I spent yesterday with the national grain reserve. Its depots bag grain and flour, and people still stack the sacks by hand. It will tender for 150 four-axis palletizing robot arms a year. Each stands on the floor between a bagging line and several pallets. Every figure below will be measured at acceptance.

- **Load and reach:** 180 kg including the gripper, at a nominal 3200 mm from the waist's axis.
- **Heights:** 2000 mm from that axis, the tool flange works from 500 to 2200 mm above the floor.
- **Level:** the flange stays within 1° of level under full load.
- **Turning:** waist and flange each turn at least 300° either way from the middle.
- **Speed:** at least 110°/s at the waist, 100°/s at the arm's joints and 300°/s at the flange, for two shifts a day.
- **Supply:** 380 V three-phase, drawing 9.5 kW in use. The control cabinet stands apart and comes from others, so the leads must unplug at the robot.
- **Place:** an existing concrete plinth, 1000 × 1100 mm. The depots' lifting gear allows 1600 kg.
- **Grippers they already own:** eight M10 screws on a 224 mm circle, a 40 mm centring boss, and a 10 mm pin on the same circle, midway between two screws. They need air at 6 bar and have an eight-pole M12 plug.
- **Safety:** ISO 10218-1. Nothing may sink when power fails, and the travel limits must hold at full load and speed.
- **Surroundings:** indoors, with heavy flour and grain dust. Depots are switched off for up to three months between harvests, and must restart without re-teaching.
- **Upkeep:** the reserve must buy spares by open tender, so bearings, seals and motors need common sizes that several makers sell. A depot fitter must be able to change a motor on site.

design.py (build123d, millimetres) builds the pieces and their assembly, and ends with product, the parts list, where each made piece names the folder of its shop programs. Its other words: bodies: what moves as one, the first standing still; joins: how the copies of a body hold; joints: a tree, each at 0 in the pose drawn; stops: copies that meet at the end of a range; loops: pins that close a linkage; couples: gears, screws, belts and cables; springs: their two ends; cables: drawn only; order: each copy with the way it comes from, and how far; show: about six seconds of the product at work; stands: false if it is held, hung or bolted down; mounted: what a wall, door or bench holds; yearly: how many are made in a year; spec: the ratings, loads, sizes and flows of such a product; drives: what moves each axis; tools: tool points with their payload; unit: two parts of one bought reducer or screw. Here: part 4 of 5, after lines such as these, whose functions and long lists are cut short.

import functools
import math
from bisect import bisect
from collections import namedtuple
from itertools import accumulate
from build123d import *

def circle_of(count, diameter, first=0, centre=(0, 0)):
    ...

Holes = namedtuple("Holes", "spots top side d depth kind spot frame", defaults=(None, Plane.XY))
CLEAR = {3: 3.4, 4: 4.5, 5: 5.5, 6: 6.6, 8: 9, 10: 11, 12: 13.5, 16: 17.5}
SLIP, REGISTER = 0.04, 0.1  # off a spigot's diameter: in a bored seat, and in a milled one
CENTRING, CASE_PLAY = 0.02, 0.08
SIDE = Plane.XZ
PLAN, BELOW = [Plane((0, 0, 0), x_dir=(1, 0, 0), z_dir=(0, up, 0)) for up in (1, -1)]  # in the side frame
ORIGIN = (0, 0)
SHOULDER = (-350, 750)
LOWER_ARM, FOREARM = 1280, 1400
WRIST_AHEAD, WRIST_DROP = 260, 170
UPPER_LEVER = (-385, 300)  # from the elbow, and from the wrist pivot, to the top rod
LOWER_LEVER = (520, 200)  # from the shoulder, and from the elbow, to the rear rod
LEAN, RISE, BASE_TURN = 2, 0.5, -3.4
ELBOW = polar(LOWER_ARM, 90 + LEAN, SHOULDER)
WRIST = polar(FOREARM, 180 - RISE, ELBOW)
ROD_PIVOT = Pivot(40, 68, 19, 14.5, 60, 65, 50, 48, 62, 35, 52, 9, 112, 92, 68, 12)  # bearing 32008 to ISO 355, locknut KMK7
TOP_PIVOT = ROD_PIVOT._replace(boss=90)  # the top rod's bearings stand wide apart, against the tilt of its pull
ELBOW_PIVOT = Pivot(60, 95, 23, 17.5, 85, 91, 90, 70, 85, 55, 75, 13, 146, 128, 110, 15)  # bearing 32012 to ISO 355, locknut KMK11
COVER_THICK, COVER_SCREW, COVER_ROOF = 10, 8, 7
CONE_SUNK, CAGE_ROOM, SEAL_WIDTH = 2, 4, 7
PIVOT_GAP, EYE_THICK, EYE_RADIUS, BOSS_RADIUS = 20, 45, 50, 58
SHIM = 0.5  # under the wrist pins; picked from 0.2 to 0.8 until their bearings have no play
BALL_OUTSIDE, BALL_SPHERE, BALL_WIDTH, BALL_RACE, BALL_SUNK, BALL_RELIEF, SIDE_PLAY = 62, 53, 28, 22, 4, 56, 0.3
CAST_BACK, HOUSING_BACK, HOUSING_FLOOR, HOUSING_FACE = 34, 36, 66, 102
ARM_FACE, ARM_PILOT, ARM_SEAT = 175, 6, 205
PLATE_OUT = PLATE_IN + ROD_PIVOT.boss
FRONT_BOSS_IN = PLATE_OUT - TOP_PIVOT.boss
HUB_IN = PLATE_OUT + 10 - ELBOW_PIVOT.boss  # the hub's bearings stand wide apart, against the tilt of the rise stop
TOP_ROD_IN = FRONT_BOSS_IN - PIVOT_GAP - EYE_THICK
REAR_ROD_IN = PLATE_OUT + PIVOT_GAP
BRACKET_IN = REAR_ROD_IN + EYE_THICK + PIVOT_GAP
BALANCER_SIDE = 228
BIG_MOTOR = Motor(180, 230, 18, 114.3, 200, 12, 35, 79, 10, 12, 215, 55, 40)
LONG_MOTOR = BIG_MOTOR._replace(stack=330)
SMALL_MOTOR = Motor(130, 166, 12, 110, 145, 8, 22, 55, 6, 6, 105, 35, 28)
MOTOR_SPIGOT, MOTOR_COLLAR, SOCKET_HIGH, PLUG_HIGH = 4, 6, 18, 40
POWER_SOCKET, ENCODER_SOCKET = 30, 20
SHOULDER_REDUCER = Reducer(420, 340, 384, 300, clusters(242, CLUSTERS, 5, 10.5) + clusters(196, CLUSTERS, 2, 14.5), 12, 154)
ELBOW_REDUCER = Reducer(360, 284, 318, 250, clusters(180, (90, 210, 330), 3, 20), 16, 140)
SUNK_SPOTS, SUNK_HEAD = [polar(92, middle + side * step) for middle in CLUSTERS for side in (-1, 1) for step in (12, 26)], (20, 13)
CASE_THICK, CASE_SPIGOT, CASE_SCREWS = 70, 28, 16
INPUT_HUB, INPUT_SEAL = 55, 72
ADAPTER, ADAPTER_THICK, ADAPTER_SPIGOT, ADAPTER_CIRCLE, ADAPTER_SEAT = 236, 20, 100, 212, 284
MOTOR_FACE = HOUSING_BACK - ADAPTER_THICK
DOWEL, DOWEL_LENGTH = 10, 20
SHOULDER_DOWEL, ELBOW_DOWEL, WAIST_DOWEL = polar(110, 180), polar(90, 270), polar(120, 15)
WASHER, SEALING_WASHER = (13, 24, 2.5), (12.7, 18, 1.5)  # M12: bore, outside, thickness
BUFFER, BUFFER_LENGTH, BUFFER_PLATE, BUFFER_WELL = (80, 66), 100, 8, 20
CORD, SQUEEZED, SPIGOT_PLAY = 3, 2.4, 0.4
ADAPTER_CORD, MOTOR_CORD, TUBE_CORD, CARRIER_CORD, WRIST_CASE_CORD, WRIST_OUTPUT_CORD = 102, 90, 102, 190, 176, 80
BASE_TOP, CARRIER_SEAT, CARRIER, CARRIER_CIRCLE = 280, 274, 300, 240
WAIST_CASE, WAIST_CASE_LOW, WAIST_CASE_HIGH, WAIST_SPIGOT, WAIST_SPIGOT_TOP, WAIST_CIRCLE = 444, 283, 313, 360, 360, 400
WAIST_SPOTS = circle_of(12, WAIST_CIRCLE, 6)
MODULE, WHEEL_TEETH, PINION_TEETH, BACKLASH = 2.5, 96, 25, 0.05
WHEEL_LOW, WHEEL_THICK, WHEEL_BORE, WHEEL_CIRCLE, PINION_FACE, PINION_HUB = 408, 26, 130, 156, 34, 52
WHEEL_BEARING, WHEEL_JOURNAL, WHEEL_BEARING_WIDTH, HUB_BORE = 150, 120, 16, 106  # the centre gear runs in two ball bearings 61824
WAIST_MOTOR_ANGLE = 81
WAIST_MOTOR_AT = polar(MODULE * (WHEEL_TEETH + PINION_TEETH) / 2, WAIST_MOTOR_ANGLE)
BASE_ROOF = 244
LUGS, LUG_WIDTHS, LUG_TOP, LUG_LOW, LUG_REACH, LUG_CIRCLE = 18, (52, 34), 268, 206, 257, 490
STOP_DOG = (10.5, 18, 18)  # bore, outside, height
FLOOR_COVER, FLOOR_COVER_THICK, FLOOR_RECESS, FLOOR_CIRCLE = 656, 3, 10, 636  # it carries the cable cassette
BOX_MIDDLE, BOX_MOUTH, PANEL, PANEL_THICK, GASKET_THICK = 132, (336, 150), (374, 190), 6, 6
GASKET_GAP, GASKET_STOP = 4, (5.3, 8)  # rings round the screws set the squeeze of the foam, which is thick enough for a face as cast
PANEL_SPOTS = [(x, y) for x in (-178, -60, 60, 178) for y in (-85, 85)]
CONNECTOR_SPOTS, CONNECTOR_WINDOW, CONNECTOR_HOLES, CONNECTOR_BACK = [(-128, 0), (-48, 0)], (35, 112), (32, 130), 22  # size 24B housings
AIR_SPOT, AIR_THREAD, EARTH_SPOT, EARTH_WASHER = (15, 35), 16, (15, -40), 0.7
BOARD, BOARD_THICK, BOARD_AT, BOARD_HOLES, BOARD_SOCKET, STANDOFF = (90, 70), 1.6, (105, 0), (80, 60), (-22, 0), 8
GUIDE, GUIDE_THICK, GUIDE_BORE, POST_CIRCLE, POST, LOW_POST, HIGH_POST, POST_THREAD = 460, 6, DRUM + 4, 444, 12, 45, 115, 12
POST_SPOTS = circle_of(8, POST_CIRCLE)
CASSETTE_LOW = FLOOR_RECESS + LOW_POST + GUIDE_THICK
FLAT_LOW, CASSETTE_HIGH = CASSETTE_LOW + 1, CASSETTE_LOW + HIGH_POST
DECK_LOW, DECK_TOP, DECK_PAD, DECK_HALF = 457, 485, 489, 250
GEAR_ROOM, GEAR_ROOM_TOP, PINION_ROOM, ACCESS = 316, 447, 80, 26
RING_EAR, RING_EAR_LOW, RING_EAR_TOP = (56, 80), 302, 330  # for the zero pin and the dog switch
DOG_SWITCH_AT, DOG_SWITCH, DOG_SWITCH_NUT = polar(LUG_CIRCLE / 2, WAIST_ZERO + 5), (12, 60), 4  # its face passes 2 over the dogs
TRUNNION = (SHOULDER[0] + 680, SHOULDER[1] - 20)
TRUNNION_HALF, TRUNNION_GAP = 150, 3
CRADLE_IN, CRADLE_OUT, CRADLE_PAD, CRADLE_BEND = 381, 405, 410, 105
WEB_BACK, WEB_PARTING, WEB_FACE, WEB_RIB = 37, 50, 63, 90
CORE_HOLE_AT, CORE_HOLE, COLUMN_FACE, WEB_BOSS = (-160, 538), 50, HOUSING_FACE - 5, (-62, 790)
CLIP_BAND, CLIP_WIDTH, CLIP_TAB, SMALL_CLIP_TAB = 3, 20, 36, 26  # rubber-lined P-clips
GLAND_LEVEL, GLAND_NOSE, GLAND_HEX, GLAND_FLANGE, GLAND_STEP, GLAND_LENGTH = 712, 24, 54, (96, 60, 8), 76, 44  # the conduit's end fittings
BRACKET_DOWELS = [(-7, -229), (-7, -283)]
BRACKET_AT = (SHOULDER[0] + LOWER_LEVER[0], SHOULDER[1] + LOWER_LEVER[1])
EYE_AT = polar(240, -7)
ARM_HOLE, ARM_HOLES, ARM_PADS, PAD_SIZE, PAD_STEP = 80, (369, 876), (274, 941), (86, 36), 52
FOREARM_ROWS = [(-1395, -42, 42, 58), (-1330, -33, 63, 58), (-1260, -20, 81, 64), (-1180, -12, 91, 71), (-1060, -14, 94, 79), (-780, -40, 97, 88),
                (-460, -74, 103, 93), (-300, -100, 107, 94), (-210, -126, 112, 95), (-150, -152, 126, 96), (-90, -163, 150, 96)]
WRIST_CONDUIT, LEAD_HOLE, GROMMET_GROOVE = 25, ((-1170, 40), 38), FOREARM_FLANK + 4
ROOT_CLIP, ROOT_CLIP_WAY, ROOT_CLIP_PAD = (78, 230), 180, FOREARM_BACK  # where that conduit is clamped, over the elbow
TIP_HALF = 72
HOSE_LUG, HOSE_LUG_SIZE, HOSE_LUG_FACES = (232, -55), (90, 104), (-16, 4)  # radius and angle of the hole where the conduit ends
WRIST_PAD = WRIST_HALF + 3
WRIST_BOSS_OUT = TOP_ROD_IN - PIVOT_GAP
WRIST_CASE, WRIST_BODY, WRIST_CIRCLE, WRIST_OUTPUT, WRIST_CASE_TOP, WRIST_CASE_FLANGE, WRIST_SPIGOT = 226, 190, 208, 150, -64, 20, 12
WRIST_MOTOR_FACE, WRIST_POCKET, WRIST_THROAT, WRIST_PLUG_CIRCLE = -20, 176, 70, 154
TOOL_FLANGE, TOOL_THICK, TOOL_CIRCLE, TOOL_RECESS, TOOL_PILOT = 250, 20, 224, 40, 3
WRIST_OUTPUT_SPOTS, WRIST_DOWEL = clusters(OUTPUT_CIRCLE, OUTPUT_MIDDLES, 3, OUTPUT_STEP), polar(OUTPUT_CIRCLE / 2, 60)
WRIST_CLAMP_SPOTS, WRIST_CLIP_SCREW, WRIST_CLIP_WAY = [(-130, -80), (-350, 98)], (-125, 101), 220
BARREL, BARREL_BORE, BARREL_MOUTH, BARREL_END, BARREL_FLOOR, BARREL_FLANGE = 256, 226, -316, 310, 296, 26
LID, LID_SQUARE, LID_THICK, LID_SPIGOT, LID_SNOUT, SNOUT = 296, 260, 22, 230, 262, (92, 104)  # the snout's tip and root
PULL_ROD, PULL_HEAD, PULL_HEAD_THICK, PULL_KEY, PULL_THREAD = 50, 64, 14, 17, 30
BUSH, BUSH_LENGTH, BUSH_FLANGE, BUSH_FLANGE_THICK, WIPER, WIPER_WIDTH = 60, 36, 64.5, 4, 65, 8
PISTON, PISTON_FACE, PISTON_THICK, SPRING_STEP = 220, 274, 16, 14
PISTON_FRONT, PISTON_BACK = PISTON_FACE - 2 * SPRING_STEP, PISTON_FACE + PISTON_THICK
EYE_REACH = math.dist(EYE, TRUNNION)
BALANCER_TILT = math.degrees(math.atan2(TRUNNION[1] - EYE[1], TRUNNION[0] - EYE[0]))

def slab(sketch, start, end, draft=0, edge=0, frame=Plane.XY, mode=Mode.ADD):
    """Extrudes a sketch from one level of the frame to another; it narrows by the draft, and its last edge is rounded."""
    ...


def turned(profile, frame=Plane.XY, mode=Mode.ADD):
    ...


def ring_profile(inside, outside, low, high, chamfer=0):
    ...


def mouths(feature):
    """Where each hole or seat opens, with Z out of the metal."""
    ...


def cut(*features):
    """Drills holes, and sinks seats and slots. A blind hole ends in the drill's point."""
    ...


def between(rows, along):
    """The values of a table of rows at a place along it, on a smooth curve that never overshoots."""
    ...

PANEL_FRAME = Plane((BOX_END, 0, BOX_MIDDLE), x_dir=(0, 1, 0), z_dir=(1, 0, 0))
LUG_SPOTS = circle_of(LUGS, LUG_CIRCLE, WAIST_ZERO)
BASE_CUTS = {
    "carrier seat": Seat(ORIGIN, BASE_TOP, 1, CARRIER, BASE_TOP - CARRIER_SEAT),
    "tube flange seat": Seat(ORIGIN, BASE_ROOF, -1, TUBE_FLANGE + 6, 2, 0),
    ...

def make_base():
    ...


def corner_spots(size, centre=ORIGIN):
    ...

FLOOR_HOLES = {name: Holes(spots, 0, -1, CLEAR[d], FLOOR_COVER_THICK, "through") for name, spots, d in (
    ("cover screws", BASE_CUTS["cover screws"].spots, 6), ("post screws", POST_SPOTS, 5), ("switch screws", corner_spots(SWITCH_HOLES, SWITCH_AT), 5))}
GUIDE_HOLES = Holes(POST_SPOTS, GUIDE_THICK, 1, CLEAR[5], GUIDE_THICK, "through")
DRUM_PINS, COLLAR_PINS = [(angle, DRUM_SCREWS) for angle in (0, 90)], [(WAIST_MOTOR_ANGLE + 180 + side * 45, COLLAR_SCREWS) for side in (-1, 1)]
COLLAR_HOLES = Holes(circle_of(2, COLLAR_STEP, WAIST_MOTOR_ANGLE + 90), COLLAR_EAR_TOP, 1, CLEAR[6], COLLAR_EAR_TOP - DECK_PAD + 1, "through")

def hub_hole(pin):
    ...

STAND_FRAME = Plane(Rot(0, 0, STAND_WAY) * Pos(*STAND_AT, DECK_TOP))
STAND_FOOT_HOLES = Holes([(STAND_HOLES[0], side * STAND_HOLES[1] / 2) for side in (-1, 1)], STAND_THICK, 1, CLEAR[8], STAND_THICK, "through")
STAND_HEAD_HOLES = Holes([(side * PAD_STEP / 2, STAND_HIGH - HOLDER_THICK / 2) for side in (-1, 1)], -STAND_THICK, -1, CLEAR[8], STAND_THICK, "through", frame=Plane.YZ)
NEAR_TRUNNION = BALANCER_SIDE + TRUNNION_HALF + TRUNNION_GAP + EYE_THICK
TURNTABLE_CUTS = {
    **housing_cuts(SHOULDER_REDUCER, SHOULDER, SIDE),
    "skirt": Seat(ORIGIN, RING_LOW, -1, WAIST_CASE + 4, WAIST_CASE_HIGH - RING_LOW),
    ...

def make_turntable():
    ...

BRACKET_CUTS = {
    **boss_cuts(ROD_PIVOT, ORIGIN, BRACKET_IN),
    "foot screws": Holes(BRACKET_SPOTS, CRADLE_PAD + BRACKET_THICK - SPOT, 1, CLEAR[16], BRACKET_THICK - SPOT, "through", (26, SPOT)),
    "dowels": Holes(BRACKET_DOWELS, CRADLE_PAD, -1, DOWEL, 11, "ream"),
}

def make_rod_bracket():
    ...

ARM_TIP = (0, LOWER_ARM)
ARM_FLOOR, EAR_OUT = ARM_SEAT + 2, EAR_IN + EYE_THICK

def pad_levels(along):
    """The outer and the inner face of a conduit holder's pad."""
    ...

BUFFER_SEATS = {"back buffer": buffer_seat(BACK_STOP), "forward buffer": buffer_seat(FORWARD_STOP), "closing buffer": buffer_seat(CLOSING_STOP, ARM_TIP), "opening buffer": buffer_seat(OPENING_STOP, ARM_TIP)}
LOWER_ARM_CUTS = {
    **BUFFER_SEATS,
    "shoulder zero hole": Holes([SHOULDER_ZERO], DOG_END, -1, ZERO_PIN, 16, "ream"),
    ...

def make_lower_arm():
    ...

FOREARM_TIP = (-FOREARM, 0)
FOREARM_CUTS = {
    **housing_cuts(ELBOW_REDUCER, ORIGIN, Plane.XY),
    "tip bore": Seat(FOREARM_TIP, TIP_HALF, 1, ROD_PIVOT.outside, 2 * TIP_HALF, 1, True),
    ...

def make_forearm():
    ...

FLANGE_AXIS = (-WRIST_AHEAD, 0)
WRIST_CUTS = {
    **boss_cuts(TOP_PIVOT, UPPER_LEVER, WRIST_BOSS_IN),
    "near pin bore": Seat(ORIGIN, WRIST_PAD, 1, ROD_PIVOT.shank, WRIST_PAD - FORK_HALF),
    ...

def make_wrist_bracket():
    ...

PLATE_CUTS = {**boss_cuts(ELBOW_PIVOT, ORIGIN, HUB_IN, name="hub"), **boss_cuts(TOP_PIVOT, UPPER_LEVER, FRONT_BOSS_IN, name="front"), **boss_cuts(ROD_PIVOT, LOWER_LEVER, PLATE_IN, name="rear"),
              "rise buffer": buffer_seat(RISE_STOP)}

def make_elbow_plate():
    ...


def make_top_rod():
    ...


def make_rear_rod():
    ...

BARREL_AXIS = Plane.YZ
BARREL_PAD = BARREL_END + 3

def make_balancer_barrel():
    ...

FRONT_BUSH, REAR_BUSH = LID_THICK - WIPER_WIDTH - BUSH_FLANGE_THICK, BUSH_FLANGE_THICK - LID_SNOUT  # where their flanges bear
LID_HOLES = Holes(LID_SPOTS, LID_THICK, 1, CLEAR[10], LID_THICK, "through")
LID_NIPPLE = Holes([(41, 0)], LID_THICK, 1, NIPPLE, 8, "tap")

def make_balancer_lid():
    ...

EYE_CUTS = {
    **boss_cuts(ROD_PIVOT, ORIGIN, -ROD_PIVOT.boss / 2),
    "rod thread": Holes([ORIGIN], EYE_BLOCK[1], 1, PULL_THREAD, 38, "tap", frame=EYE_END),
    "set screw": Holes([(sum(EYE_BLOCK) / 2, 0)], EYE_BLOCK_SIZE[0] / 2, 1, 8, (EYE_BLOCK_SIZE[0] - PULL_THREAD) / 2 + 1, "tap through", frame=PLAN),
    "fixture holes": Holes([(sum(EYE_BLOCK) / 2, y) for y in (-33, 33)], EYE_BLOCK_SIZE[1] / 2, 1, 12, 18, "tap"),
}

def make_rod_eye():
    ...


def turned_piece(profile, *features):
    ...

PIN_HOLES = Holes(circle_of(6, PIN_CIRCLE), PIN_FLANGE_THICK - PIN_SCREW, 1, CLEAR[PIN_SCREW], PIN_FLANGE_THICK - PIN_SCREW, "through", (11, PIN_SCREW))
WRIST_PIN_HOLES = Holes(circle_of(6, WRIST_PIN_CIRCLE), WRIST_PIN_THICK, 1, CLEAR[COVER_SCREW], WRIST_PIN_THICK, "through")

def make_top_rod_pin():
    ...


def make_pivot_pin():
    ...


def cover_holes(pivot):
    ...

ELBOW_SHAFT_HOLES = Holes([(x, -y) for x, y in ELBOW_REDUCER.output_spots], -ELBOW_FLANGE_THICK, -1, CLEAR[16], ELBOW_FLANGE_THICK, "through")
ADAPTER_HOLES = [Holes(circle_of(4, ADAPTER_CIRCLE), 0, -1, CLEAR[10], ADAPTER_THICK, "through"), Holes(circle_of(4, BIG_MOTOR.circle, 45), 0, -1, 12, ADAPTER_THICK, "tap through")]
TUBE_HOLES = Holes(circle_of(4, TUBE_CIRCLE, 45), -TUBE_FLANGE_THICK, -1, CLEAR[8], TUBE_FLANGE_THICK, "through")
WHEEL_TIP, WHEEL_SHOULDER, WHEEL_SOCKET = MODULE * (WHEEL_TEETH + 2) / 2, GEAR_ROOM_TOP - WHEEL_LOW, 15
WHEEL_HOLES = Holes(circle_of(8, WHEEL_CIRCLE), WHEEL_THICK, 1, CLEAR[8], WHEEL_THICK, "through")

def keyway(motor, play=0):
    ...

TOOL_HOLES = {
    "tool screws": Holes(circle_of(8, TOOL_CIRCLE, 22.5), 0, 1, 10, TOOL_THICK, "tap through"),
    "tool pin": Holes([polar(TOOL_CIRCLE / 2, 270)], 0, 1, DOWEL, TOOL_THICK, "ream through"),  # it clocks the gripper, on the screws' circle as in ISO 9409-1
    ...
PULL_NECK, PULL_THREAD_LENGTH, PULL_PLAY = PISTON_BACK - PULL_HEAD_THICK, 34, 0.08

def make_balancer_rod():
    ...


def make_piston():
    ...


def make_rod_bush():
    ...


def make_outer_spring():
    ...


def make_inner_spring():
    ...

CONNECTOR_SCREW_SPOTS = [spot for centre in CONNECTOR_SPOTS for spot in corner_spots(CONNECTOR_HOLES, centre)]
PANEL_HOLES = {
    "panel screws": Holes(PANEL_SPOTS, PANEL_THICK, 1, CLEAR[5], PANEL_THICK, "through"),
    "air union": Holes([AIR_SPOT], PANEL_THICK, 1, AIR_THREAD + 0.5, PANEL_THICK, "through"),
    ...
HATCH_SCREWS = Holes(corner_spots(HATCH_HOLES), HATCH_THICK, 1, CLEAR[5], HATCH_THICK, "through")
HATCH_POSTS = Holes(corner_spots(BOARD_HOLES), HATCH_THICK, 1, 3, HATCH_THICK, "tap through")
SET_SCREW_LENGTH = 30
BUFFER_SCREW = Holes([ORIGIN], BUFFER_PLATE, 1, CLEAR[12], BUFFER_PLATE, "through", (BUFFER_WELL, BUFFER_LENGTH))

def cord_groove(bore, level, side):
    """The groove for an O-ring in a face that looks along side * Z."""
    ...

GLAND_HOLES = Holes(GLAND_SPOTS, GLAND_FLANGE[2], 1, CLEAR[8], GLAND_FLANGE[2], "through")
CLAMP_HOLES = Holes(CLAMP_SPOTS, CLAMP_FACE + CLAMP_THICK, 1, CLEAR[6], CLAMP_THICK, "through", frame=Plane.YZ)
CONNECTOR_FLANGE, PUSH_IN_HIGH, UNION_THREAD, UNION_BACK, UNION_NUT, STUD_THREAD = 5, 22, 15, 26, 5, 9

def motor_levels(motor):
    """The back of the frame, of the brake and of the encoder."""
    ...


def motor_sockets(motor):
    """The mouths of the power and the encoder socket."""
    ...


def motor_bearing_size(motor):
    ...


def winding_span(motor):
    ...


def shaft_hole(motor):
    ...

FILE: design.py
def motor_rotor(motor):
    (low, high), (frame, brake, _), (seat, _, width) = winding_span(motor), motor_levels(motor), motor_bearing_size(motor)
    head, magnet, tail = (high - low) / 8, motor.square / 4, motor.shaft / 2 - 3
    with BuildPart() as rotor:
        turned([(0, brake - 14), (5, brake - 14), (5, brake), (tail, brake), (tail, frame), (seat / 2 - 0.03, frame), (seat / 2 - 0.03, frame + 3.1 + width), (seat / 2 + 4, frame + 3.1 + width), (seat / 2 + 4, low + head), (magnet, low + head),
                (magnet, high - head), (seat / 2 + 4, high - head), (seat / 2 + 4, -3.1 - width), (seat / 2 - 0.03, -3.1 - width), (seat / 2 - 0.03, MOTOR_COLLAR), (motor.shaft / 2, MOTOR_COLLAR), (motor.shaft / 2, motor.reach, 1), (0, motor.reach)])
        slab(keyway(motor, 0.04), MOTOR_COLLAR + 6, motor.reach - 4)
        cut(shaft_hole(motor))
    return rotor.part


def motor_bearing(motor):
    bore, outside, width = motor_bearing_size(motor)
    return turned_piece(ring_profile(bore, outside, 0, width, 1))


def motor_brake(motor):
    (frame, back, _), r, bore = motor_levels(motor), motor.square * 0.42, motor.shaft / 2 - 2.5
    return turned_piece([(bore, back), (r, back, 4), (r, frame), (motor.shaft / 2 + 4, frame), (motor.shaft / 2 + 4, frame - 2), (bore, frame - 2)])


def motor_encoder(motor):
    (_, brake, back), r = motor_levels(motor), motor.square * 0.3
    with BuildPart() as encoder:
        turned([(0, back), (r + 1, back, 4), (r + 1, brake), (r - 3, brake), (r - 3, back + 4), (24, back + 4), (24, brake - 3), (5.5, brake - 3), (5.5, brake - 15), (0, brake - 15)])
        turned(ring_profile(0, ENCODER_SOCKET, -SOCKET_HIGH - 1, 0), Plane(motor_sockets(motor)[1]))
    return encoder.part


def plug(socket):
    """A keyed round plug, screwed onto its socket."""
    r = socket / 2
    return turned_piece([(0, 0), (r, 0), (r, -10), (r + 3, -10, 0.5), (r + 3, 8, 1), (r, 8), (r, 22), (r - 4, PLUG_HIGH - 10), (0, PLUG_HIGH - 10)])


# ======== Bought: cycloidal reducers, whose cranks, discs, pins, bearings and seals are not drawn

CASE_TOP, OUTPUT_FACE = HOUSING_FACE + CASE_THICK, ARM_FACE + ARM_PILOT
INPUT_LOW, INPUT_HIGH = MOTOR_FACE + MOTOR_COLLAR, 140


def case_holes(reducer):
    return Holes(circle_of(CASE_SCREWS, reducer.circle, 180 / CASE_SCREWS), HOUSING_FACE, -1, 12, 24, "tap")


def output_holes(reducer):
    patterns = [(reducer.output_spots, reducer.output_screw), *[(SUNK_SPOTS, 12)] * (reducer is ELBOW_REDUCER)]
    return [Holes(spots, OUTPUT_FACE, 1, d, 2 * d, "tap") for spots, d in patterns]


def case_cord(reducer):
    return reducer.spigot + 4


def reducer_case(reducer):
    inside, low, spigot = reducer.output / 2 + 0.1, HOUSING_FACE - CASE_SPIGOT, (reducer.spigot - CASE_PLAY) / 2
    with BuildPart() as case:
        turned([(inside, low), (spigot, low, 1), (spigot, HOUSING_FACE), (reducer.case / 2, HOUSING_FACE, 1), (reducer.case / 2, CASE_TOP, 2), (inside, CASE_TOP), (inside, CASE_TOP - 20.1), (inside - 12, CASE_TOP - 20.1), (inside - 12, low + 20.1), (inside, low + 20.1)])
        cord_groove(case_cord(reducer), HOUSING_FACE, -1)
        cut(case_holes(reducer))
    return case.part


def reducer_output(reducer, dowel):
    r, low = (reducer.output - REGISTER) / 2, HOUSING_FACE - CASE_SPIGOT
    with BuildPart() as output:
        turned([(INPUT_HUB / 2 + 1, low + 2), (r, low + 2), (r, low + 20), (r - 12, low + 20), (r - 12, CASE_TOP - 20), (r, CASE_TOP - 20), (r, OUTPUT_FACE, 1), (INPUT_HUB / 2 + 1, OUTPUT_FACE)])
        cord_groove(reducer.cord, OUTPUT_FACE, 1)
        cut(*output_holes(reducer), Holes([dowel], OUTPUT_FACE, 1, DOWEL, 8, "ream"))
    return output.part


def input_gear(motor, hub, length):
    """It sits on the motor's shaft, against its collar at z = 0."""
    depth = motor.reach - MOTOR_COLLAR + 2
    with BuildPart() as gear:
        turned([(motor.shaft / 2, 0, 0.5), (hub / 2, 0, 1), (hub / 2, depth + 10, 3), (hub / 3, depth + 10), (hub / 3, length, 1), (CLEAR[motor.end_screw] / 2, length), (CLEAR[motor.end_screw] / 2, depth), (motor.shaft / 2, depth)])
        slab(keyway(motor), 0, depth, mode=Mode.SUBTRACT)
    return gear.part

WAIST_CASE_HOLES = Holes(WAIST_SPOTS, WAIST_CASE_HIGH, 1, 16, WAIST_CASE_HIGH - WAIST_CASE_LOW, "tap through")
CARRIER_HOLES = Holes(circle_of(12, CARRIER_CIRCLE), CARRIER_SEAT, -1, 16, 32, "tap")
SLEEVE_HOLES = Holes(circle_of(8, WHEEL_CIRCLE), WHEEL_LOW, 1, 8, 16, "tap through")
WAIST_CASE_CORD, SLEEVE_FOOT = WAIST_SPIGOT + 4, CARRIER_SEAT + 16


def make_waist_case():
    inside, spigot = CARRIER / 2 + 0.1, (WAIST_SPIGOT - REGISTER) / 2
    with BuildPart() as case:
        turned([(inside, WAIST_CASE_LOW), (WAIST_CASE / 2, WAIST_CASE_LOW, 1), (WAIST_CASE / 2, WAIST_CASE_HIGH, 1), (spigot, WAIST_CASE_HIGH), (spigot, WAIST_SPIGOT_TOP, 1), (inside, WAIST_SPIGOT_TOP),
                (inside, WAIST_SPIGOT_TOP - 18.1), (inside - 12, WAIST_SPIGOT_TOP - 18.1), (inside - 12, WAIST_CASE_LOW + 28.1), (inside, WAIST_CASE_LOW + 28.1)])
        cord_groove(WAIST_CASE_CORD, WAIST_CASE_HIGH, 1)
        cut(WAIST_CASE_HOLES)
    return case.part


def make_waist_carrier():
    r, bore = (CARRIER - REGISTER) / 2, WHEEL_BORE / 2 + 1.5
    with BuildPart() as carrier:
        turned([(bore, CARRIER_SEAT), (r, CARRIER_SEAT, 1), (r, WAIST_CASE_LOW + 28), (r - 12, WAIST_CASE_LOW + 28), (r - 12, WAIST_SPIGOT_TOP - 18), (r, WAIST_SPIGOT_TOP - 18), (r, WAIST_SPIGOT_TOP), (bore, WAIST_SPIGOT_TOP)])
        turned(ring_profile(0, WHEEL_BEARING, SLEEVE_FOOT, SLEEVE_FOOT + WHEEL_BEARING_WIDTH), mode=Mode.SUBTRACT)
        cord_groove(CARRIER_CORD, CARRIER_SEAT, -1)
        cut(CARRIER_HOLES, Holes([WAIST_DOWEL], CARRIER_SEAT, -1, DOWEL, 8, "ream"))
    return carrier.part


def make_waist_sleeve():
    r, journal, shoulder = (WHEEL_BORE - SLIP) / 2, WHEEL_JOURNAL / 2 - 0.03, SLEEVE_FOOT + WHEEL_BEARING_WIDTH + 0.1
    return turned_piece([(HUB_BORE / 2, SLEEVE_FOOT), (journal, SLEEVE_FOOT, 1), (journal, shoulder), (r, shoulder), (r, WHEEL_LOW - 16), (88, WHEEL_LOW - 16), (88, WHEEL_LOW), (r, WHEEL_LOW),
                         (r, WHEEL_LOW + WHEEL_SOCKET - 1, 1), (HUB_BORE / 2, WHEEL_LOW + WHEEL_SOCKET - 1)], SLEEVE_HOLES)


def make_sleeve_bearing():
    return turned_piece(ring_profile(WHEEL_JOURNAL, WHEEL_BEARING, SLEEVE_FOOT, SLEEVE_FOOT + WHEEL_BEARING_WIDTH, 1))


# The wrist reducer hangs along +Z from its seat at z = 0.
WRIST_OUTPUT_FACE = WRIST_DROP + WRIST_CASE_TOP - TOOL_THICK + TOOL_PILOT
WRIST_HUB, WRIST_INPUT_LENGTH = 36, 80
WRIST_OUTPUT_HOLES = Holes(WRIST_OUTPUT_SPOTS, WRIST_OUTPUT_FACE, 1, 10, 18, "tap")


def make_wrist_case():
    inside, low, spigot = WRIST_OUTPUT / 2 + 0.1, WRIST_OUTPUT_FACE - TOOL_PILOT - 2, (WRIST_BODY - REGISTER) / 2
    with BuildPart() as case:
        turned([(inside, -WRIST_SPIGOT), (spigot, -WRIST_SPIGOT, 1), (spigot, 0), (WRIST_CASE / 2, 0, 1), (WRIST_CASE / 2, WRIST_CASE_FLANGE, 1), (spigot, WRIST_CASE_FLANGE), (spigot, low, 1), (inside, low),
                (inside, low - 20.1), (inside - 8, low - 20.1), (inside - 8, 6.1), (inside, 6.1)])
        cut(Holes(circle_of(12, WRIST_CIRCLE, 15), WRIST_CASE_FLANGE, 1, CLEAR[8], WRIST_CASE_FLANGE, "through"))
    return case.part


def make_wrist_output():
    r, low = (WRIST_OUTPUT - SLIP) / 2, WRIST_OUTPUT_FACE - TOOL_PILOT - 22
    with BuildPart() as output:
        turned([(WRIST_HUB / 2 + 1, 2 - WRIST_SPIGOT), (r, 2 - WRIST_SPIGOT), (r, 6), (r - 8, 6), (r - 8, low), (r, low), (r, WRIST_OUTPUT_FACE, 1), (WRIST_HUB / 2 + 1, WRIST_OUTPUT_FACE)])
        cord_groove(WRIST_OUTPUT_CORD, WRIST_OUTPUT_FACE, 1)
        cut(WRIST_OUTPUT_HOLES, Holes([WRIST_DOWEL], WRIST_OUTPUT_FACE, 1, DOWEL, 8, "ream"))
    return output.part


def make_flange_plug():
    return turned_piece(ring_profile(0, 20, -6, 0, 0.5))


# ======== Where each copy stands, on which body, and how it gets there

FLIP = Rot(180, 0, 0)
BASE = Rot(0, 0, BASE_TURN)
SHOULDER_PLACE = SIDE.location * Pos(*SHOULDER)
ARM = SHOULDER_PLACE * Rot(0, 0, LEAN)
ARM_END = ARM * Pos(*ARM_TIP)
PLATE = SIDE.location * Pos(*ELBOW)
FORE = PLATE * Rot(0, 0, -RISE)
HAND = SIDE.location * Pos(*WRIST)
BRACKET = SIDE.location * Pos(*BRACKET_AT)
TOP_ROD = HAND * Pos(*UPPER_LEVER, TOP_ROD_IN + EYE_THICK / 2) * Rot(0, 0, -RISE)
REAR_ROD = PLATE * Pos(*LOWER_LEVER, REAR_ROD_IN + EYE_THICK / 2) * Rot(0, 0, LEAN - 90)
BALANCER = SIDE.location * Pos(*TRUNNION, BALANCER_SIDE) * Rot(0, 0, BALANCER_TILT)
PULL = BALANCER * Rot(0, -90, 0)
LID_PLACE = PULL * Pos(Z=-BARREL_MOUTH)
ROD_EYE = BALANCER * Pos(X=-EYE_REACH)
PANEL_PLACE = BASE * PANEL_FRAME.location * Pos(Z=GASKET_GAP)
WRIST_SEAT = HAND * PLAN.location * Pos(*FLANGE_AXIS, WRIST_CASE_TOP) * FLIP
TOOL = WRIST_SEAT * Pos(Z=WRIST_DROP + WRIST_CASE_TOP)
WAIST_MOTOR = Pos(*WAIST_MOTOR_AT, DECK_PAD) * Rot(0, 0, WAIST_MOTOR_ANGLE + 180) * FLIP
SHOULDER_MOTOR, ELBOW_MOTOR = SHOULDER_PLACE * Pos(Z=MOTOR_FACE), FORE * Pos(Z=MOTOR_FACE) * Rot(0, 0, 90)
WRIST_MOTOR = HAND * PLAN.location * Pos(*FLANGE_AXIS, WRIST_MOTOR_FACE) * FLIP
HOLDERS = [ARM * Pos(0, along, pad_levels(along)[1]) * FLIP for along in ARM_PADS]
STAND, FIRST_GLAND, LAST_GLAND = STAND_FRAME.location, Pos(0, -WEB_BACK, GLAND_LEVEL) * Rot(-90, 0, 180), FORE * mouths(FOREARM_CUTS["lead way"]._replace(top=HOSE_LUG_FACES[0], side=-1))[0]
STAND_HOLDER = STAND * Pos(Z=STAND_HEAD_HOLES.spots[0][1]) * Plane.YZ.location
UP, DOWN, NEAR, FAR = [0, 0, 1], [0, 0, -1], [0, -1, 0], [0, 1, 0]

PLACES, BODIES, JOINS = {}, {"base": []}, []


def point(place, *local):
    return [round(v, 4) for v in (place * Pos(*local)).position]


def way(place, *local):
    return [round(v, 6) for v in ((place * Pos(*(local or UP))).position - place.position).normalized()]


def copy(piece, body, *places):
    """Adds copies of a piece to a body, and gives their names."""
    known = PLACES.setdefault(piece, [])
    names = [f"{piece}-{len(known) + k + 1}" for k in range(len(places))]
    known += places
    BODIES.setdefault(body, []).extend(names)
    return names


def put(names, origin=None, travel=150):
    return {"put": names, "from": origin, "travel": travel} if origin else {"put": names}


def pressed(names, host, origin, travel=60, join="press"):
    JOINS.extend([name, host, join] for name in names)
    return put(names, origin, travel)


def bolt(length, body, place, holes, clear=20):
    """Socket screws on the seats of a pattern of clearance holes. They are class 12.9, and set with threadlocker."""
    d = next(size for size, clear in CLEAR.items() if clear == holes.d)
    seats = [place * mouth for mouth in mouths(holes)]
    return put(copy(f"Screw M{d}x{length}", body, *seats), way(seats[0]), length + clear)


def one_hole(d, top):
    return Holes([ORIGIN], top, 1, CLEAR[d], 0, "through")


def grease_plugs(body, place, holes, name="Grease plug"):
    seats = [place * mouth for mouth in mouths(holes)]
    return put(copy(name, body, *seats), way(seats[0]), 30)


def cord(bore, body, place, level, side):
    """An O-ring in the groove of a face that looks along side * Z."""
    return put(copy(f"O-ring {bore}", body, place * Pos(Z=level - side * SQUEEZED / 2)), way(place, 0, 0, side), 150)


def seated_cord(body, place, seat):
    return cord(round(seat.d - 2 * CORD), body, place * mouths(seat)[0], SQUEEZED - seat.depth, 1)


def clip(body, place, holes, turn, name="P-clip"):
    """A P-clip for the harness, and its screw."""
    seat = place * mouths(holes)[0] * Rot(0, 0, turn)
    return [put(copy(name, body, seat), way(seat), 30), bolt(16, body, seat, one_hole(8, CLIP_BAND))]


def screwed_in(name, body, place, holes, travel=30):
    """A plug or nipple in the first hole of a pattern."""
    seat = place * mouths(holes)[0]
    return put(copy(name, body, seat), way(seat), travel)


def buffered(name, body, place, holes):
    seat = place * mouths(holes)[0]
    return [put(copy(name, body, seat), way(seat), 30), bolt(30, body, seat, BUFFER_SCREW, BUFFER_LENGTH)]


def shimmed(name, body, face, travel, length, holes):
    """A stub pin on its shim."""
    flange = face * Pos(Z=SHIM)
    return [put(copy(f"{name} shim", body, face), way(face), 20), put(copy(f"{name} pin", body, flange), way(face), travel), bolt(length, body, flange, holes)]


def bearing(size, host, pin, place, origin):
    return put(copy(f"{size} cup", host, place) + copy(f"{size} cone", pin, place), origin, 70)


def sealed(pivot, size, host, face):
    """A seal ring with its lip seal, screwed to a boss."""
    ring = copy("Elbow seal ring" if pivot is ELBOW_PIVOT else "Seal ring", host, face)
    group = {"group": ring[0].lower(), "steps": [put(ring), pressed(copy(f"{size} seal", host, face), ring[0], way(face, *DOWN), 30)]}
    return [group, put([f"@{group['group']}"], way(face), 40), bolt(25, host, face, cover_holes(pivot))]


def fill_boss(pivot, host, pin, face):
    """Spacer, bearings and seal ring. "face" lies on the boss, with Z toward the pin's flange."""
    size, spacer = {ROD_PIVOT: ("Pivot", "Pivot spacer"), TOP_PIVOT: ("Pivot", "Top rod spacer"), ELBOW_PIVOT: ("Elbow", "Elbow spacer")}[pivot]
    return [bearing(size, host, pin, face * Pos(Z=-CONE_SUNK) * FLIP, way(face)), *sealed(pivot, size, host, face),
            put(copy(spacer, host, face * Pos(Z=CONE_SUNK + pivot.width - pivot.boss)), way(face, *DOWN), pivot.boss + 20),
            bearing(size, host, pin, face * Pos(Z=CONE_SUNK - pivot.boss), way(face, *DOWN))]


def capped(pivot, host, back):
    return [put(copy("Elbow cap" if pivot is ELBOW_PIVOT else "Pivot cap", host, back), way(back), 40), bolt(25, host, back, cover_holes(pivot)),
            put(copy("Grease nipple", host, back * Pos(Z=pivot.room + COVER_ROOF)), way(back), 20)]


def close_boss(pivot, host, pin, face):
    """Locknut and cap."""
    locked = copy("Elbow locknut" if pivot is ELBOW_PIVOT else "Pivot locknut", pin, face * Pos(Z=CONE_SUNK - pivot.boss - pivot.nut_high))
    return [put(locked, way(face, *DOWN), 30), *capped(pivot, host, face * Pos(Z=-pivot.boss) * FLIP)]


def pin_up(host, pin, face, flange, pivot=ROD_PIVOT):
    name = "Top rod pin" if pivot is TOP_PIVOT else "Pivot pin"
    return [put(copy(name, pin, flange), way(flange), pivot.boss + 100), bolt(16, pin, flange, PIN_HOLES), *close_boss(pivot, host, pin, face)]


def servo(motor, body, rotor, place):
    """The parts of one motor."""
    size = {BIG_MOTOR: "Waist motor", LONG_MOTOR: "Arm motor", SMALL_MOTOR: "Wrist motor"}[motor]
    width = motor_bearing_size(motor)[2]
    return [name for part in ("frame", "stator", "brake", "encoder") for name in copy(f"{size} {part}", body, place)] \
        + copy(f"{size} bearing", body, place * Pos(Z=-3 - width), place * Pos(Z=3 - motor.stack)) + copy(f"{size} rotor", rotor, place)


def motor_screws(motor, length, body, place):
    return bolt(length, body, place, Holes(circle_of(4, motor.circle, 45), -motor.flange, -1, CLEAR[motor.screw], 0, "through"))


def plugs(motor, body, place):
    return [put(copy(name, body, place * socket), way(place * socket), 25) for name, socket in zip(("Power plug", "Encoder plug"), motor_sockets(motor))]


def arm_drive(joint, reducer, cuts, body, place, host_place, output_place, motor):
    """Reducer, adapter and motor on a housing."""
    rotor = f"{joint.lower()} rotor"
    unit = copy(f"{joint} reducer case", body, place) + copy(f"{joint} reducer output", "lower arm", output_place) + copy(f"{joint} input gear", rotor, motor * Pos(Z=MOTOR_COLLAR))
    adapter = copy("Motor adapter", body, motor)
    return [{"group": f"{joint} reducer", "steps": [put(unit), cord(case_cord(reducer), body, place, HOUSING_FACE, -1), cord(reducer.cord, "lower arm", output_place, OUTPUT_FACE, 1),
                                                     pressed(copy("Dowel", "lower arm", output_place * Pos(*(SHOULDER_DOWEL if reducer is SHOULDER_REDUCER else ELBOW_DOWEL), OUTPUT_FACE - 8)), unit[1], NEAR)]},
            put([f"@{joint} reducer"], NEAR, 420), put(copy("Washer M12", body, *[host_place * mouth for mouth in mouths(cuts["case screws"])]), FAR, 30),
            bolt(85, body, host_place, cuts["case screws"]._replace(top=HOUSING_BACK - WASHER[2])),
            grease_plugs(body, host_place, cuts["grease holes"]), seated_cord(body, host_place, cuts["adapter cord"]),
            {"group": f"{joint} adapter", "steps": [put(adapter), pressed(copy("Input seal", body, motor * Pos(Z=ADAPTER_THICK)), adapter[0], NEAR)]},
            put([f"@{joint} adapter"], FAR, 350), bolt(35, body, motor, ADAPTER_HOLES[0]),
            put(servo(LONG_MOTOR, body, rotor, motor), FAR, 400), motor_screws(LONG_MOTOR, 35, body, motor), put(copy("Sealing washer", rotor, place * Pos(Z=INPUT_HIGH)), NEAR, 60),
            bolt(70, rotor, place, one_hole(12, INPUT_HIGH + SEALING_WASHER[2])), *plugs(LONG_MOTOR, body, motor)]


WHEEL_PLACE, PINION_PLACE = Rot(0, 0, WAIST_MOTOR_ANGLE + 180 / WHEEL_TEETH), WAIST_MOTOR * Pos(Z=MOTOR_COLLAR)
TUBE_PLACE, FLOOR_PLACE = BASE * Pos(Z=BASE_ROOF + 2), BASE * Pos(Z=FLOOR_RECESS - FLOOR_COVER_THICK)
DOG_SPOTS, DOG_SWITCH_PLACE = LUG_SPOTS[4::LUGS // 2], Pos(*DOG_SWITCH_AT, RING_EAR_LOW - DOG_SWITCH_NUT)
CASSETTE, GUIDE_PLACES = BASE * Pos(Z=FLOOR_RECESS), [BASE * Pos(Z=level) for level in (CASSETTE_LOW - GUIDE_THICK, CASSETTE_HIGH)]
JOINS.append(["Wheel bearing inner-1", "Waist wheel-1", "press"])
RING_SCREWS, UNDER_LUG = TURNTABLE_CUTS["ring screws"], WAIST_SPOTS[8]  # that screw stands under the lug of the shoulder's back stop
WAIST_STEPS = [
    put(copy("Base", "base", BASE)),
    {"group": "waist reducer", "steps": [
        put(copy("Waist reducer carrier", "base", BASE) + copy("Waist reducer bearing", "base", BASE) + copy("Waist reducer case", "turntable", Pos()) + copy("Waist reducer sleeve", "waist input", WHEEL_PLACE)),
        cord(CARRIER_CORD, "base", BASE, CARRIER_SEAT, -1), cord(WAIST_CASE_CORD, "turntable", Pos(), WAIST_CASE_HIGH, 1),
        pressed(copy("Dowel", "base", BASE * Pos(*WAIST_DOWEL, CARRIER_SEAT + 8 - DOWEL_LENGTH)), "Waist reducer carrier-1", DOWN)]},
    put(["@waist reducer"], UP, 100), bolt(55, "base", BASE, BASE_CUTS["carrier screws"]),
    seated_cord("base", BASE, BASE_CUTS["cord seat"]), put(copy("Cable tube", "base", TUBE_PLACE), DOWN, 520), bolt(20, "base", TUBE_PLACE, TUBE_HOLES),
    screwed_in("Taper plug", "base", BASE, BASE_CUTS["drain"]),
    put(copy("Waist wheel", "waist input", WHEEL_PLACE * Pos(Z=WHEEL_LOW)), UP, 120), bolt(40, "waist input", WHEEL_PLACE * Pos(Z=WHEEL_LOW), WHEEL_HOLES),
    put(copy("Wheel bearing inner", "waist input", Pos(Z=GEAR_ROOM_TOP)) + copy("Wheel bearing outer", "turntable", Pos(Z=GEAR_ROOM_TOP)), UP, 80),
    {"group": "turntable", "steps": [put(copy("Turntable", "turntable", Pos())), pressed(copy("Tube seal", "turntable", Pos(Z=TURNTABLE_CUTS["seal seat"].top)), "Turntable-1", DOWN, 200),
                                     pressed(copy("Core plug", "turntable", SIDE.location * Pos(*CORE_HOLE_AT, COLUMN_FACE)), "Turntable-1", NEAR),
                                     put(copy("End gland", "turntable", FIRST_GLAND), FAR, 30), bolt(40, "turntable", Pos(), TURNTABLE_CUTS["gland screws"]), *clip("turntable", Pos(), TURNTABLE_CUTS["clip screw"], 0),
                                     put(copy("Dog switch", "turntable", DOG_SWITCH_PLACE), DOWN, 80),
                                     *[put(copy("Switch nut", "turntable", Pos(*DOG_SWITCH_AT, level)), side, 40) for level, side in ((RING_EAR_LOW - DOG_SWITCH_NUT, DOWN), (RING_EAR_TOP, UP))]]},
    put(["@turntable"], UP, 250), bolt(100, "turntable", Pos(), RING_SCREWS._replace(spots=[spot for spot in WAIST_SPOTS if spot != UNDER_LUG]), 600),
    {"put": copy("Screw M16x100", "turntable", Pos(*UNDER_LUG, RING_SCREWS.top)), "path": [[0, 0, 250], [0, -60, 0], [0, 0, 450]]},
    grease_plugs("turntable", Pos(), TURNTABLE_CUTS["waist grease holes"], "Taper plug"),
    {"put": copy("Riser collar", "turntable", Pos()), "path": [[0, 0, 20], [0, 400, 0]]}, bolt(25, "turntable", Pos(), COLLAR_HOLES),
    {"group": "riser", "steps": [put(copy("Riser", "turntable", Pos())), put(copy("Cable drum", "turntable", Pos()), DOWN, 40), *[bolt(12, "turntable", Pos(), hub_hole(pin)) for pin in DRUM_PINS]]},
    put(["@riser"], DOWN, 540),
    *[{"put": copy("Screw M6x12", "turntable", seat), "path": [[30 * v for v in way(seat)], [0, 0, 30], [0, -170, 0], [0, 0, 550]]} for pin in COLLAR_PINS for seat in mouths(hub_hole(pin))],
    {"group": "cassette", "steps": [
        put(copy("Floor cover", "base", FLOOR_PLACE)), put(copy("Limit switch", "base", CASSETTE) + copy("Switch driver", "turntable", Pos(Z=FLOOR_RECESS)), UP, 30), bolt(10, "base", FLOOR_PLACE, FLOOR_HOLES["switch screws"]),
        put(copy("Low post", "base", *[CASSETTE * Pos(*spot) for spot in POST_SPOTS]), UP, 30), bolt(10, "base", FLOOR_PLACE, FLOOR_HOLES["post screws"]), put(copy("Guide plate", "base", GUIDE_PLACES[0]), UP, 40),
        put(copy("High post", "base", *[BASE * Pos(*spot, CASSETTE_LOW) for spot in POST_SPOTS]), UP, 30), put(copy("Guide plate", "base", GUIDE_PLACES[1]), UP, 30), bolt(16, "base", GUIDE_PLACES[1], GUIDE_HOLES)]},
    put(["@cassette"], DOWN, 220), bolt(12, "base", FLOOR_PLACE, FLOOR_HOLES["cover screws"]),
    {"group": "waist motor", "steps": [
        put(servo(BIG_MOTOR, "turntable", "waist rotor", WAIST_MOTOR)), put(copy("Waist pinion", "waist rotor", PINION_PLACE), DOWN, 100),
        put(copy("Pinion washer", "waist rotor", PINION_PLACE * Pos(Z=BIG_MOTOR.reach)), DOWN, 20), bolt(35, "waist rotor", PINION_PLACE, one_hole(12, BIG_MOTOR.reach + 6))]},
    seated_cord("turntable", Pos(), TURNTABLE_CUTS["motor cord"]), put(["@waist motor"], UP, 650), motor_screws(BIG_MOTOR, 35, "turntable", WAIST_MOTOR), *plugs(BIG_MOTOR, "turntable", WAIST_MOTOR),
    {"group": "stand", "steps": [put(copy("Conduit stand", "turntable", STAND)), put(copy("Conduit holder", "turntable", STAND_HOLDER), way(STAND_HOLDER), 30), bolt(16, "turntable", STAND, STAND_HEAD_HOLES)]},
    put(["@stand"], UP, 100), bolt(20, "turntable", STAND, STAND_FOOT_HOLES),
    # No fixed stop can allow nearly two turns, so switches limit the waist. The cam switch opens the stop circuit at 335 degrees each way, and the brake
    # halts the loaded arm by 390; its third cam is closed only on the turn in which the waist may be zeroed. Where a cell needs less than a turn,
    # the dogs are moved from lug to lug, and the dog switch opens the same circuit as it passes over one.
    put(copy("Stop dog", "base", *[BASE * Pos(*spot, LUG_TOP) for spot in DOG_SPOTS]), UP, 30), bolt(35, "base", BASE, Holes(DOG_SPOTS, LUG_TOP + STOP_DOG[2], 1, CLEAR[10], 0, "through")),
]

EYE_FACE, EYE_PIN = ROD_EYE * Pos(Z=ROD_PIVOT.boss / 2), ARM * Pos(*EYE_AT, EAR_OUT)
SHOULDER_STEPS = [
    *arm_drive("Shoulder", SHOULDER_REDUCER, TURNTABLE_CUTS, "turntable", SHOULDER_PLACE, Pos(), ARM, SHOULDER_MOTOR),
    {"group": "rod eye", "steps": [put(copy("Rod eye", "balancer rod", ROD_EYE)), *fill_boss(ROD_PIVOT, "balancer rod", "lower arm", EYE_FACE)]},
    {"group": "lower arm", "steps": [
        put(copy("Lower arm", "lower arm", ARM)), screwed_in("Taper plug", "lower arm", ARM, LOWER_ARM_CUTS["elbow grease plug"]),
        *[step for k, (pad, hole) in enumerate(zip(ARM_PADS, ARM_HOLES)) for step in (
            {"put": copy("Conduit holder", "lower arm", HOLDERS[k]), "path": [[0, 5, 0], [(hole - pad) * v for v in way(ARM, 0, 1, 0)], [0, 150, 0]]},
            bolt(35, "lower arm", ARM, LOWER_ARM_CUTS[f"holder screws {k + 1}"]))],
        *clip("lower arm", ARM, LOWER_ARM_CUTS["clip screw"], 90), pressed(copy("Pivot pin", "lower arm", EYE_PIN), "Lower arm-1", NEAR, 150), bolt(16, "lower arm", EYE_PIN, PIN_HOLES),
        put(["@rod eye"], FAR, 150), *close_boss(ROD_PIVOT, "balancer rod", "lower arm", EYE_FACE),
        *[step for joint, seat in zip(("Shoulder", "Shoulder", "Elbow", "Elbow"), BUFFER_SEATS.values()) for step in buffered(f"{joint} buffer", "lower arm", ARM, seat)]]},
    put(["@lower arm"], NEAR, 350), bolt(45, "lower arm", ARM, LOWER_ARM_CUTS["shoulder screws"]), grease_plugs("lower arm", ARM, LOWER_ARM_CUTS["grease hole"]),
]

TIP_FACES = [FORE * Pos(*FOREARM_TIP) * turn * Pos(Z=TIP_HALF) for turn in (Pos(), FLIP)]
ELBOW_SHAFT_PLACE = ARM_END * Pos(Z=ARM_SEAT) * FLIP
ELBOW_STEPS = [
    {"group": "forearm", "steps": [
        put(copy("Forearm", "forearm", FORE)), *arm_drive("Elbow", ELBOW_REDUCER, FOREARM_CUTS, "forearm", FORE, FORE, ARM_END, ELBOW_MOTOR),
        put(copy("Flange gland", "forearm", LAST_GLAND), FAR), bolt(25, "forearm", LAST_GLAND, GLAND_HOLES),
        *clip("forearm", FORE, FOREARM_CUTS["clip screw"], -ROOT_CLIP_WAY - 90, "Small P-clip"), screwed_in("Grease nipple", "forearm", FORE, FOREARM_CUTS["tip nipple"]),
        pressed(copy("Lead grommet", "forearm", FORE * Pos(*LEAD_HOLE[0], -1.5 - between(FOREARM_ROWS, LEAD_HOLE[0][0])[2]) * FLIP), "Forearm-1", FAR, join="snap"),
        bearing("Pivot", "forearm", "wrist", TIP_FACES[0] * Pos(Z=-CONE_SUNK) * FLIP, NEAR), *sealed(ROD_PIVOT, "Pivot", "forearm", TIP_FACES[0]),
        put(copy("Wrist spacer", "forearm", TIP_FACES[1] * Pos(Z=-CONE_SUNK - ROD_PIVOT.width) * FLIP), FAR, 160),
        bearing("Pivot", "forearm", "wrist", TIP_FACES[1] * Pos(Z=-CONE_SUNK) * FLIP, FAR), *sealed(ROD_PIVOT, "Pivot", "forearm", TIP_FACES[1])]},
    put(["@forearm"], FAR, 250), bolt(30, "lower arm", ARM, LOWER_ARM_CUTS["sunk screws"]), put(copy("Elbow shaft", "lower arm", ELBOW_SHAFT_PLACE), NEAR, 150), bolt(70, "lower arm", ELBOW_SHAFT_PLACE, ELBOW_SHAFT_HOLES),
]

WRIST_BOSS = HAND * Pos(*UPPER_LEVER, WRIST_BOSS_OUT)
WRIST_PINS = [HAND * turn * Pos(Z=WRIST_PAD) for turn in (Pos(), FLIP)]
WRIST_INPUT, WRIST_AIR = WRIST_MOTOR * Pos(Z=MOTOR_COLLAR), HAND * mouths(WRIST_CUTS["air port"])[0]

WRIST_STEPS = [
    {"group": "wrist", "steps": [
        put(copy("Wrist bracket", "wrist", HAND)), *fill_boss(TOP_PIVOT, "wrist", "top rod", WRIST_BOSS), grease_plugs("wrist", HAND, WRIST_CUTS["grease holes"]),
        seated_cord("wrist", HAND, WRIST_CUTS["reducer cord"]), seated_cord("wrist", HAND, WRIST_CUTS["motor cord"]),
        {"group": "wrist reducer", "steps": [
            put(copy("Wrist reducer case", "wrist", WRIST_SEAT) + copy("Wrist reducer output", "flange", WRIST_SEAT) + copy("Wrist input gear", "wrist rotor", WRIST_INPUT)),
            pressed(copy("Dowel", "flange", WRIST_SEAT * Pos(*WRIST_DOWEL, WRIST_OUTPUT_FACE - 8)), "Wrist reducer output-1", DOWN)]},
        put(["@wrist reducer"], DOWN, 100), bolt(45, "wrist", WRIST_SEAT, Holes(circle_of(12, WRIST_CIRCLE, 15), WRIST_CASE_FLANGE, 1, CLEAR[8], 0, "through")),
        put(servo(SMALL_MOTOR, "wrist", "wrist rotor", WRIST_MOTOR), UP, 450), motor_screws(SMALL_MOTOR, 25, "wrist", WRIST_MOTOR), *plugs(SMALL_MOTOR, "wrist", WRIST_MOTOR),
        bolt(45, "wrist rotor", WRIST_INPUT, one_hole(6, WRIST_INPUT_LENGTH)), cord(WRIST_OUTPUT_CORD, "flange", WRIST_SEAT, WRIST_OUTPUT_FACE, 1),
        put(copy("Tool flange", "flange", TOOL), DOWN, 40), bolt(20, "flange", TOOL, TOOL_HOLES["output screws"]), grease_plugs("flange", TOOL, TOOL_HOLES["grease plug"]),
        pressed(copy("Flange plug", "flange", TOOL * Pos(Z=-9)), "Tool flange-1", DOWN), put(copy("Air fitting", "wrist", WRIST_AIR), UP, 40),
        screwed_in("Tool socket", "wrist", HAND, WRIST_CUTS["socket thread"], 40), *clip("wrist", HAND, WRIST_CUTS["clip screw"], WRIST_CLIP_WAY + 90, "Small P-clip")]},
    put(["@wrist"], [-1, 0, 0], 200),
    *[step for place in WRIST_PINS for step in shimmed("Wrist", "wrist", place, 130, 25, WRIST_PIN_HOLES)],
]

HUB_FACE, FRONT_FACE, REAR_FACE = PLATE * Pos(Z=HUB_IN) * FLIP, PLATE * Pos(*UPPER_LEVER, FRONT_BOSS_IN) * FLIP, PLATE * Pos(*LOWER_LEVER, PLATE_OUT)
FOOT_FACE = BRACKET * Pos(Z=BRACKET_IN) * FLIP
LINKAGE_STEPS = [
    {"group": "elbow plate", "steps": [put(copy("Elbow plate", "elbow plate", PLATE)), *fill_boss(ELBOW_PIVOT, "elbow plate", "lower arm", HUB_FACE),
                                        *fill_boss(TOP_PIVOT, "elbow plate", "top rod", FRONT_FACE), *fill_boss(ROD_PIVOT, "elbow plate", "rear rod", REAR_FACE),
                                        *buffered("Elbow buffer", "elbow plate", PLATE, PLATE_CUTS["rise buffer"])]},
    put(["@elbow plate"], NEAR, 200), *close_boss(ELBOW_PIVOT, "elbow plate", "lower arm", HUB_FACE),
    put(copy("Top rod", "top rod", TOP_ROD), UP, 200),
    *pin_up("wrist", "top rod", WRIST_BOSS, TOP_ROD * Pos(Z=EYE_THICK / 2), TOP_PIVOT), *pin_up("elbow plate", "top rod", FRONT_FACE, TOP_ROD * Pos(FOREARM, 0, -EYE_THICK / 2) * FLIP, TOP_PIVOT),
    pressed(copy("Dowel", "turntable", *[BRACKET * Pos(*spot, CRADLE_PAD - DOWEL_LENGTH / 2) for spot in BRACKET_DOWELS]), "Turntable-1", NEAR),
    {"group": "rod bracket", "steps": [put(copy("Rod bracket", "turntable", BRACKET)), *fill_boss(ROD_PIVOT, "turntable", "rear rod", FOOT_FACE)]},
    put(["@rod bracket"], NEAR, 100), bolt(55, "turntable", BRACKET, BRACKET_CUTS["foot screws"]),
    put(copy("Rear rod", "rear rod", REAR_ROD), [1, 0, 0], 400),
    *pin_up("elbow plate", "rear rod", REAR_FACE, REAR_ROD * Pos(Z=EYE_THICK / 2)), *pin_up("turntable", "rear rod", FOOT_FACE, REAR_ROD * Pos(LOWER_ARM, 0, -EYE_THICK / 2) * FLIP),
]

FORWARD, BACKWARD = way(PULL), way(PULL, *DOWN)
TRUNNION_BALLS = [BALANCER * turn * Pos(Z=TRUNNION_HALF - BALL_SUNK - BALL_RACE / 2) for turn in (Pos(), FLIP)]
TRUNNION_PINS = [SIDE.location * Pos(*TRUNNION, BALANCER_SIDE) * turn * Pos(Z=NEAR_TRUNNION - BALANCER_SIDE) for turn in (Pos(), FLIP)]
JOINS.extend([f"Trunnion race-{k}", "Balancer barrel-1", "press"] for k in (1, 2))
SPRING_ENDS = [(6 + step, PISTON_FACE - step) for step in (0, SPRING_STEP)]
SET_SCREW_PLACE = ROD_EYE * PLAN.location * Pos(*EYE_CUTS["set screw"].spots[0], PULL_THREAD / 2 + SET_SCREW_LENGTH)
# A press closes the pack against 12 kN; the piston then rests on the barrel's floor, and the rod is free. A key, through the cap's hole, turns
# it into the eye while the lower arm comes upright: only the last three turns lift the piston, on the thrust washer, and 250 N m seat the
BALANCER_STEPS = [
    {"group": "pull rod", "steps": [
        put(copy("Balancer rod", "balancer rod", PULL)), put(copy("Thrust washer", "balancer rod", PULL * Pos(Z=-PULL_NECK)), FORWARD, 700), put(copy("Piston", "balancer rod", PULL), FORWARD, 700),
        pressed(copy("Rod buffer", "balancer rod", PULL * Pos(Z=-PISTON_FRONT)), "Balancer rod-1", FORWARD, 700)]},
    {"group": "spring pack", "steps": [
        put(copy("Balancer lid", "balancer", LID_PLACE)), pressed(copy("Rod bush", "balancer", LID_PLACE * Pos(Z=REAR_BUSH)), "Balancer lid-1", BACKWARD),
        pressed(copy("Rod bush", "balancer", LID_PLACE * Pos(Z=FRONT_BUSH) * FLIP), "Balancer lid-1", FORWARD),
        pressed(copy("Rod wiper", "balancer", LID_PLACE * Pos(Z=LID_THICK - WIPER_WIDTH)), "Balancer lid-1", FORWARD), screwed_in("Grease nipple", "balancer", LID_PLACE, LID_NIPPLE),
        *[put(copy(name, "balancer", PULL * Pos(Z=-end)), BACKWARD, 650) for name, (_, end) in zip(("Inner spring", "Outer spring"), SPRING_ENDS[::-1])],
        put(["@pull rod"], BACKWARD, 700)]},
    {"group": "balancer", "steps": [
        put(copy("Balancer barrel", "balancer", BALANCER)), put(["@spring pack"], FORWARD, 650), bolt(45, "balancer", LID_PLACE, LID_HOLES),
        *[put(copy("Trunnion race", "balancer", place) + copy("Trunnion ball", "turntable", place), way(place), 50) for place in TRUNNION_BALLS]]},
    put(["@balancer"], BACKWARD, 850),
    *[step for place in TRUNNION_PINS for step in (put(copy("Trunnion pin", "turntable", place), way(place), 100), bolt(16, "turntable", place, PIN_HOLES))],
    put(copy("Set screw", "balancer rod", SET_SCREW_PLACE), way(SET_SCREW_PLACE), 50),
    *capped(ROD_PIVOT, "balancer", BALANCER * BARREL_AXIS.location * Pos(Z=BARREL_PAD)),
]

OUTWARD, INWARD = way(PANEL_PLACE), way(PANEL_PLACE, *DOWN)
HATCH_PLACE = PANEL_PLACE * Pos(*BOARD_AT, PANEL_THICK + GASKET_GAP)
BOARD_PLACE, UNION_PLACE = HATCH_PLACE * Pos(Z=-STANDOFF) * FLIP, PANEL_PLACE * Pos(*AIR_SPOT, PANEL_THICK)
EARTH_PLACES = [face * Pos(Z=EARTH_WASHER) for face in (BASE * mouths(BASE_CUTS["earth screw"])[0] * Rot(0, 0, 90), PANEL_PLACE * Pos(*EARTH_SPOT) * FLIP)]


def earthed(place, length):
    """A toothed washer that bites through the paint, a lug and a screw."""
    return [put(copy("Earth washer", "base", place * Pos(Z=-EARTH_WASHER)), way(place), 20), put(copy("Earth lug", "base", place), way(place), 20), bolt(length, "base", place, one_hole(6, 1))]


def gasketed(name, place, spots):
    """Foam that is squeezed by a third, down to its stop rings."""
    face = place * Pos(Z=-GASKET_GAP)
    return [put(copy(name, "base", face), OUTWARD, 30), put(copy("Stop ring", "base", *[face * Pos(*spot) for spot in spots]), OUTWARD, 20)]


PANEL_STEPS = [
    {"put": copy("Harness clamp", "base", BASE), "path": [[150 * v for v in OUTWARD], [0, 0, 12], [120 * v for v in OUTWARD]]}, bolt(35, "base", BASE, CLAMP_HOLES),
    pressed(copy("Riser seal", "turntable", Pos()), "Riser-1", UP),
    *earthed(EARTH_PLACES[0], 10),
    {"group": "panel", "steps": [
        put(copy("Connector panel", "base", PANEL_PLACE)),
        *[put(copy(name, "base", PANEL_PLACE * Pos(*spot, PANEL_THICK)), OUTWARD, 40) for name, spot in zip(("Power connector", "Signal connector"), CONNECTOR_SPOTS)],
        bolt(10, "base", PANEL_PLACE, Holes(CONNECTOR_SCREW_SPOTS, PANEL_THICK + CONNECTOR_FLANGE, 1, CLEAR[4], 0, "through")),
        put(copy("Air union", "base", UNION_PLACE), OUTWARD, 40), put(copy("Union nut", "base", UNION_PLACE * Pos(Z=-PANEL_THICK - UNION_NUT)), INWARD, 40), *earthed(EARTH_PLACES[1], 8)]},
    *gasketed("Panel gasket", PANEL_PLACE, PANEL_SPOTS), put(["@panel"], OUTWARD, 80), bolt(16, "base", PANEL_PLACE, PANEL_HOLES["panel screws"]),
    {"group": "battery cover", "steps": [
        put(copy("Battery cover", "base", HATCH_PLACE)), put(copy("Board post", "base", *[HATCH_PLACE * Pos(*spot) * FLIP for spot in HATCH_POSTS.spots]), INWARD, 20),
        put(copy("Battery board", "base", BOARD_PLACE), INWARD, 20), bolt(6, "base", BOARD_PLACE, Holes(corner_spots(BOARD_HOLES), BOARD_THICK, 1, CLEAR[3], 0, "through"))]},
    *gasketed("Cover gasket", HATCH_PLACE, HATCH_SCREWS.spots), put(["@battery cover"], OUTWARD, 80), bolt(16, "base", HATCH_PLACE, HATCH_SCREWS),
]
# screws then go in; it comes out the same way, and the robot stays on its anchors. The panel is wired 200 in front of the box.
ORDER = WAIST_STEPS + SHOULDER_STEPS + ELBOW_STEPS + WRIST_STEPS + BALANCER_STEPS + LINKAGE_STEPS + PANEL_STEPS


def copies(piece, shape):
    return [place * shape for place in PLACES[piece]]


if __name__ == "__main__":
    assembly = Compound(children=[
        *copies("Base", make_base()),  # Base
        *copies("Turntable", make_turntable()),  # Turntable
        *copies("Lower arm", make_lower_arm()),  # Lower arm
        *copies("Forearm", make_forearm()),  # Forearm
        *copies("Wrist bracket", make_wrist_bracket()),  # Wrist bracket
        *copies("Elbow plate", make_elbow_plate()),  # Elbow plate
        *copies("Top rod", make_top_rod()),  # Top rod
        *copies("Rear rod", make_rear_rod()),  # Rear rod
        *copies("Rod bracket", make_rod_bracket()),  # Rod bracket
        *copies("Balancer barrel", make_balancer_barrel()),  # Balancer barrel
        *copies("Balancer lid", make_balancer_lid()),  # Balancer lid
        *copies("Rod eye", make_rod_eye()),  # Rod eye
        *copies("Balancer rod", make_balancer_rod()),  # Balancer rod
        *copies("Piston", make_piston()),  # Piston
        *copies("Rod bush", make_rod_bush()),  # Rod bush
        *copies("Outer spring", make_outer_spring()),  # Outer spring
        *copies("Inner spring", make_inner_spring()),  # Inner spring
        *copies("Pivot pin", make_pivot_pin()),  # Pivot pin
        *copies("Top rod pin", make_top_rod_pin()),  # Top rod pin
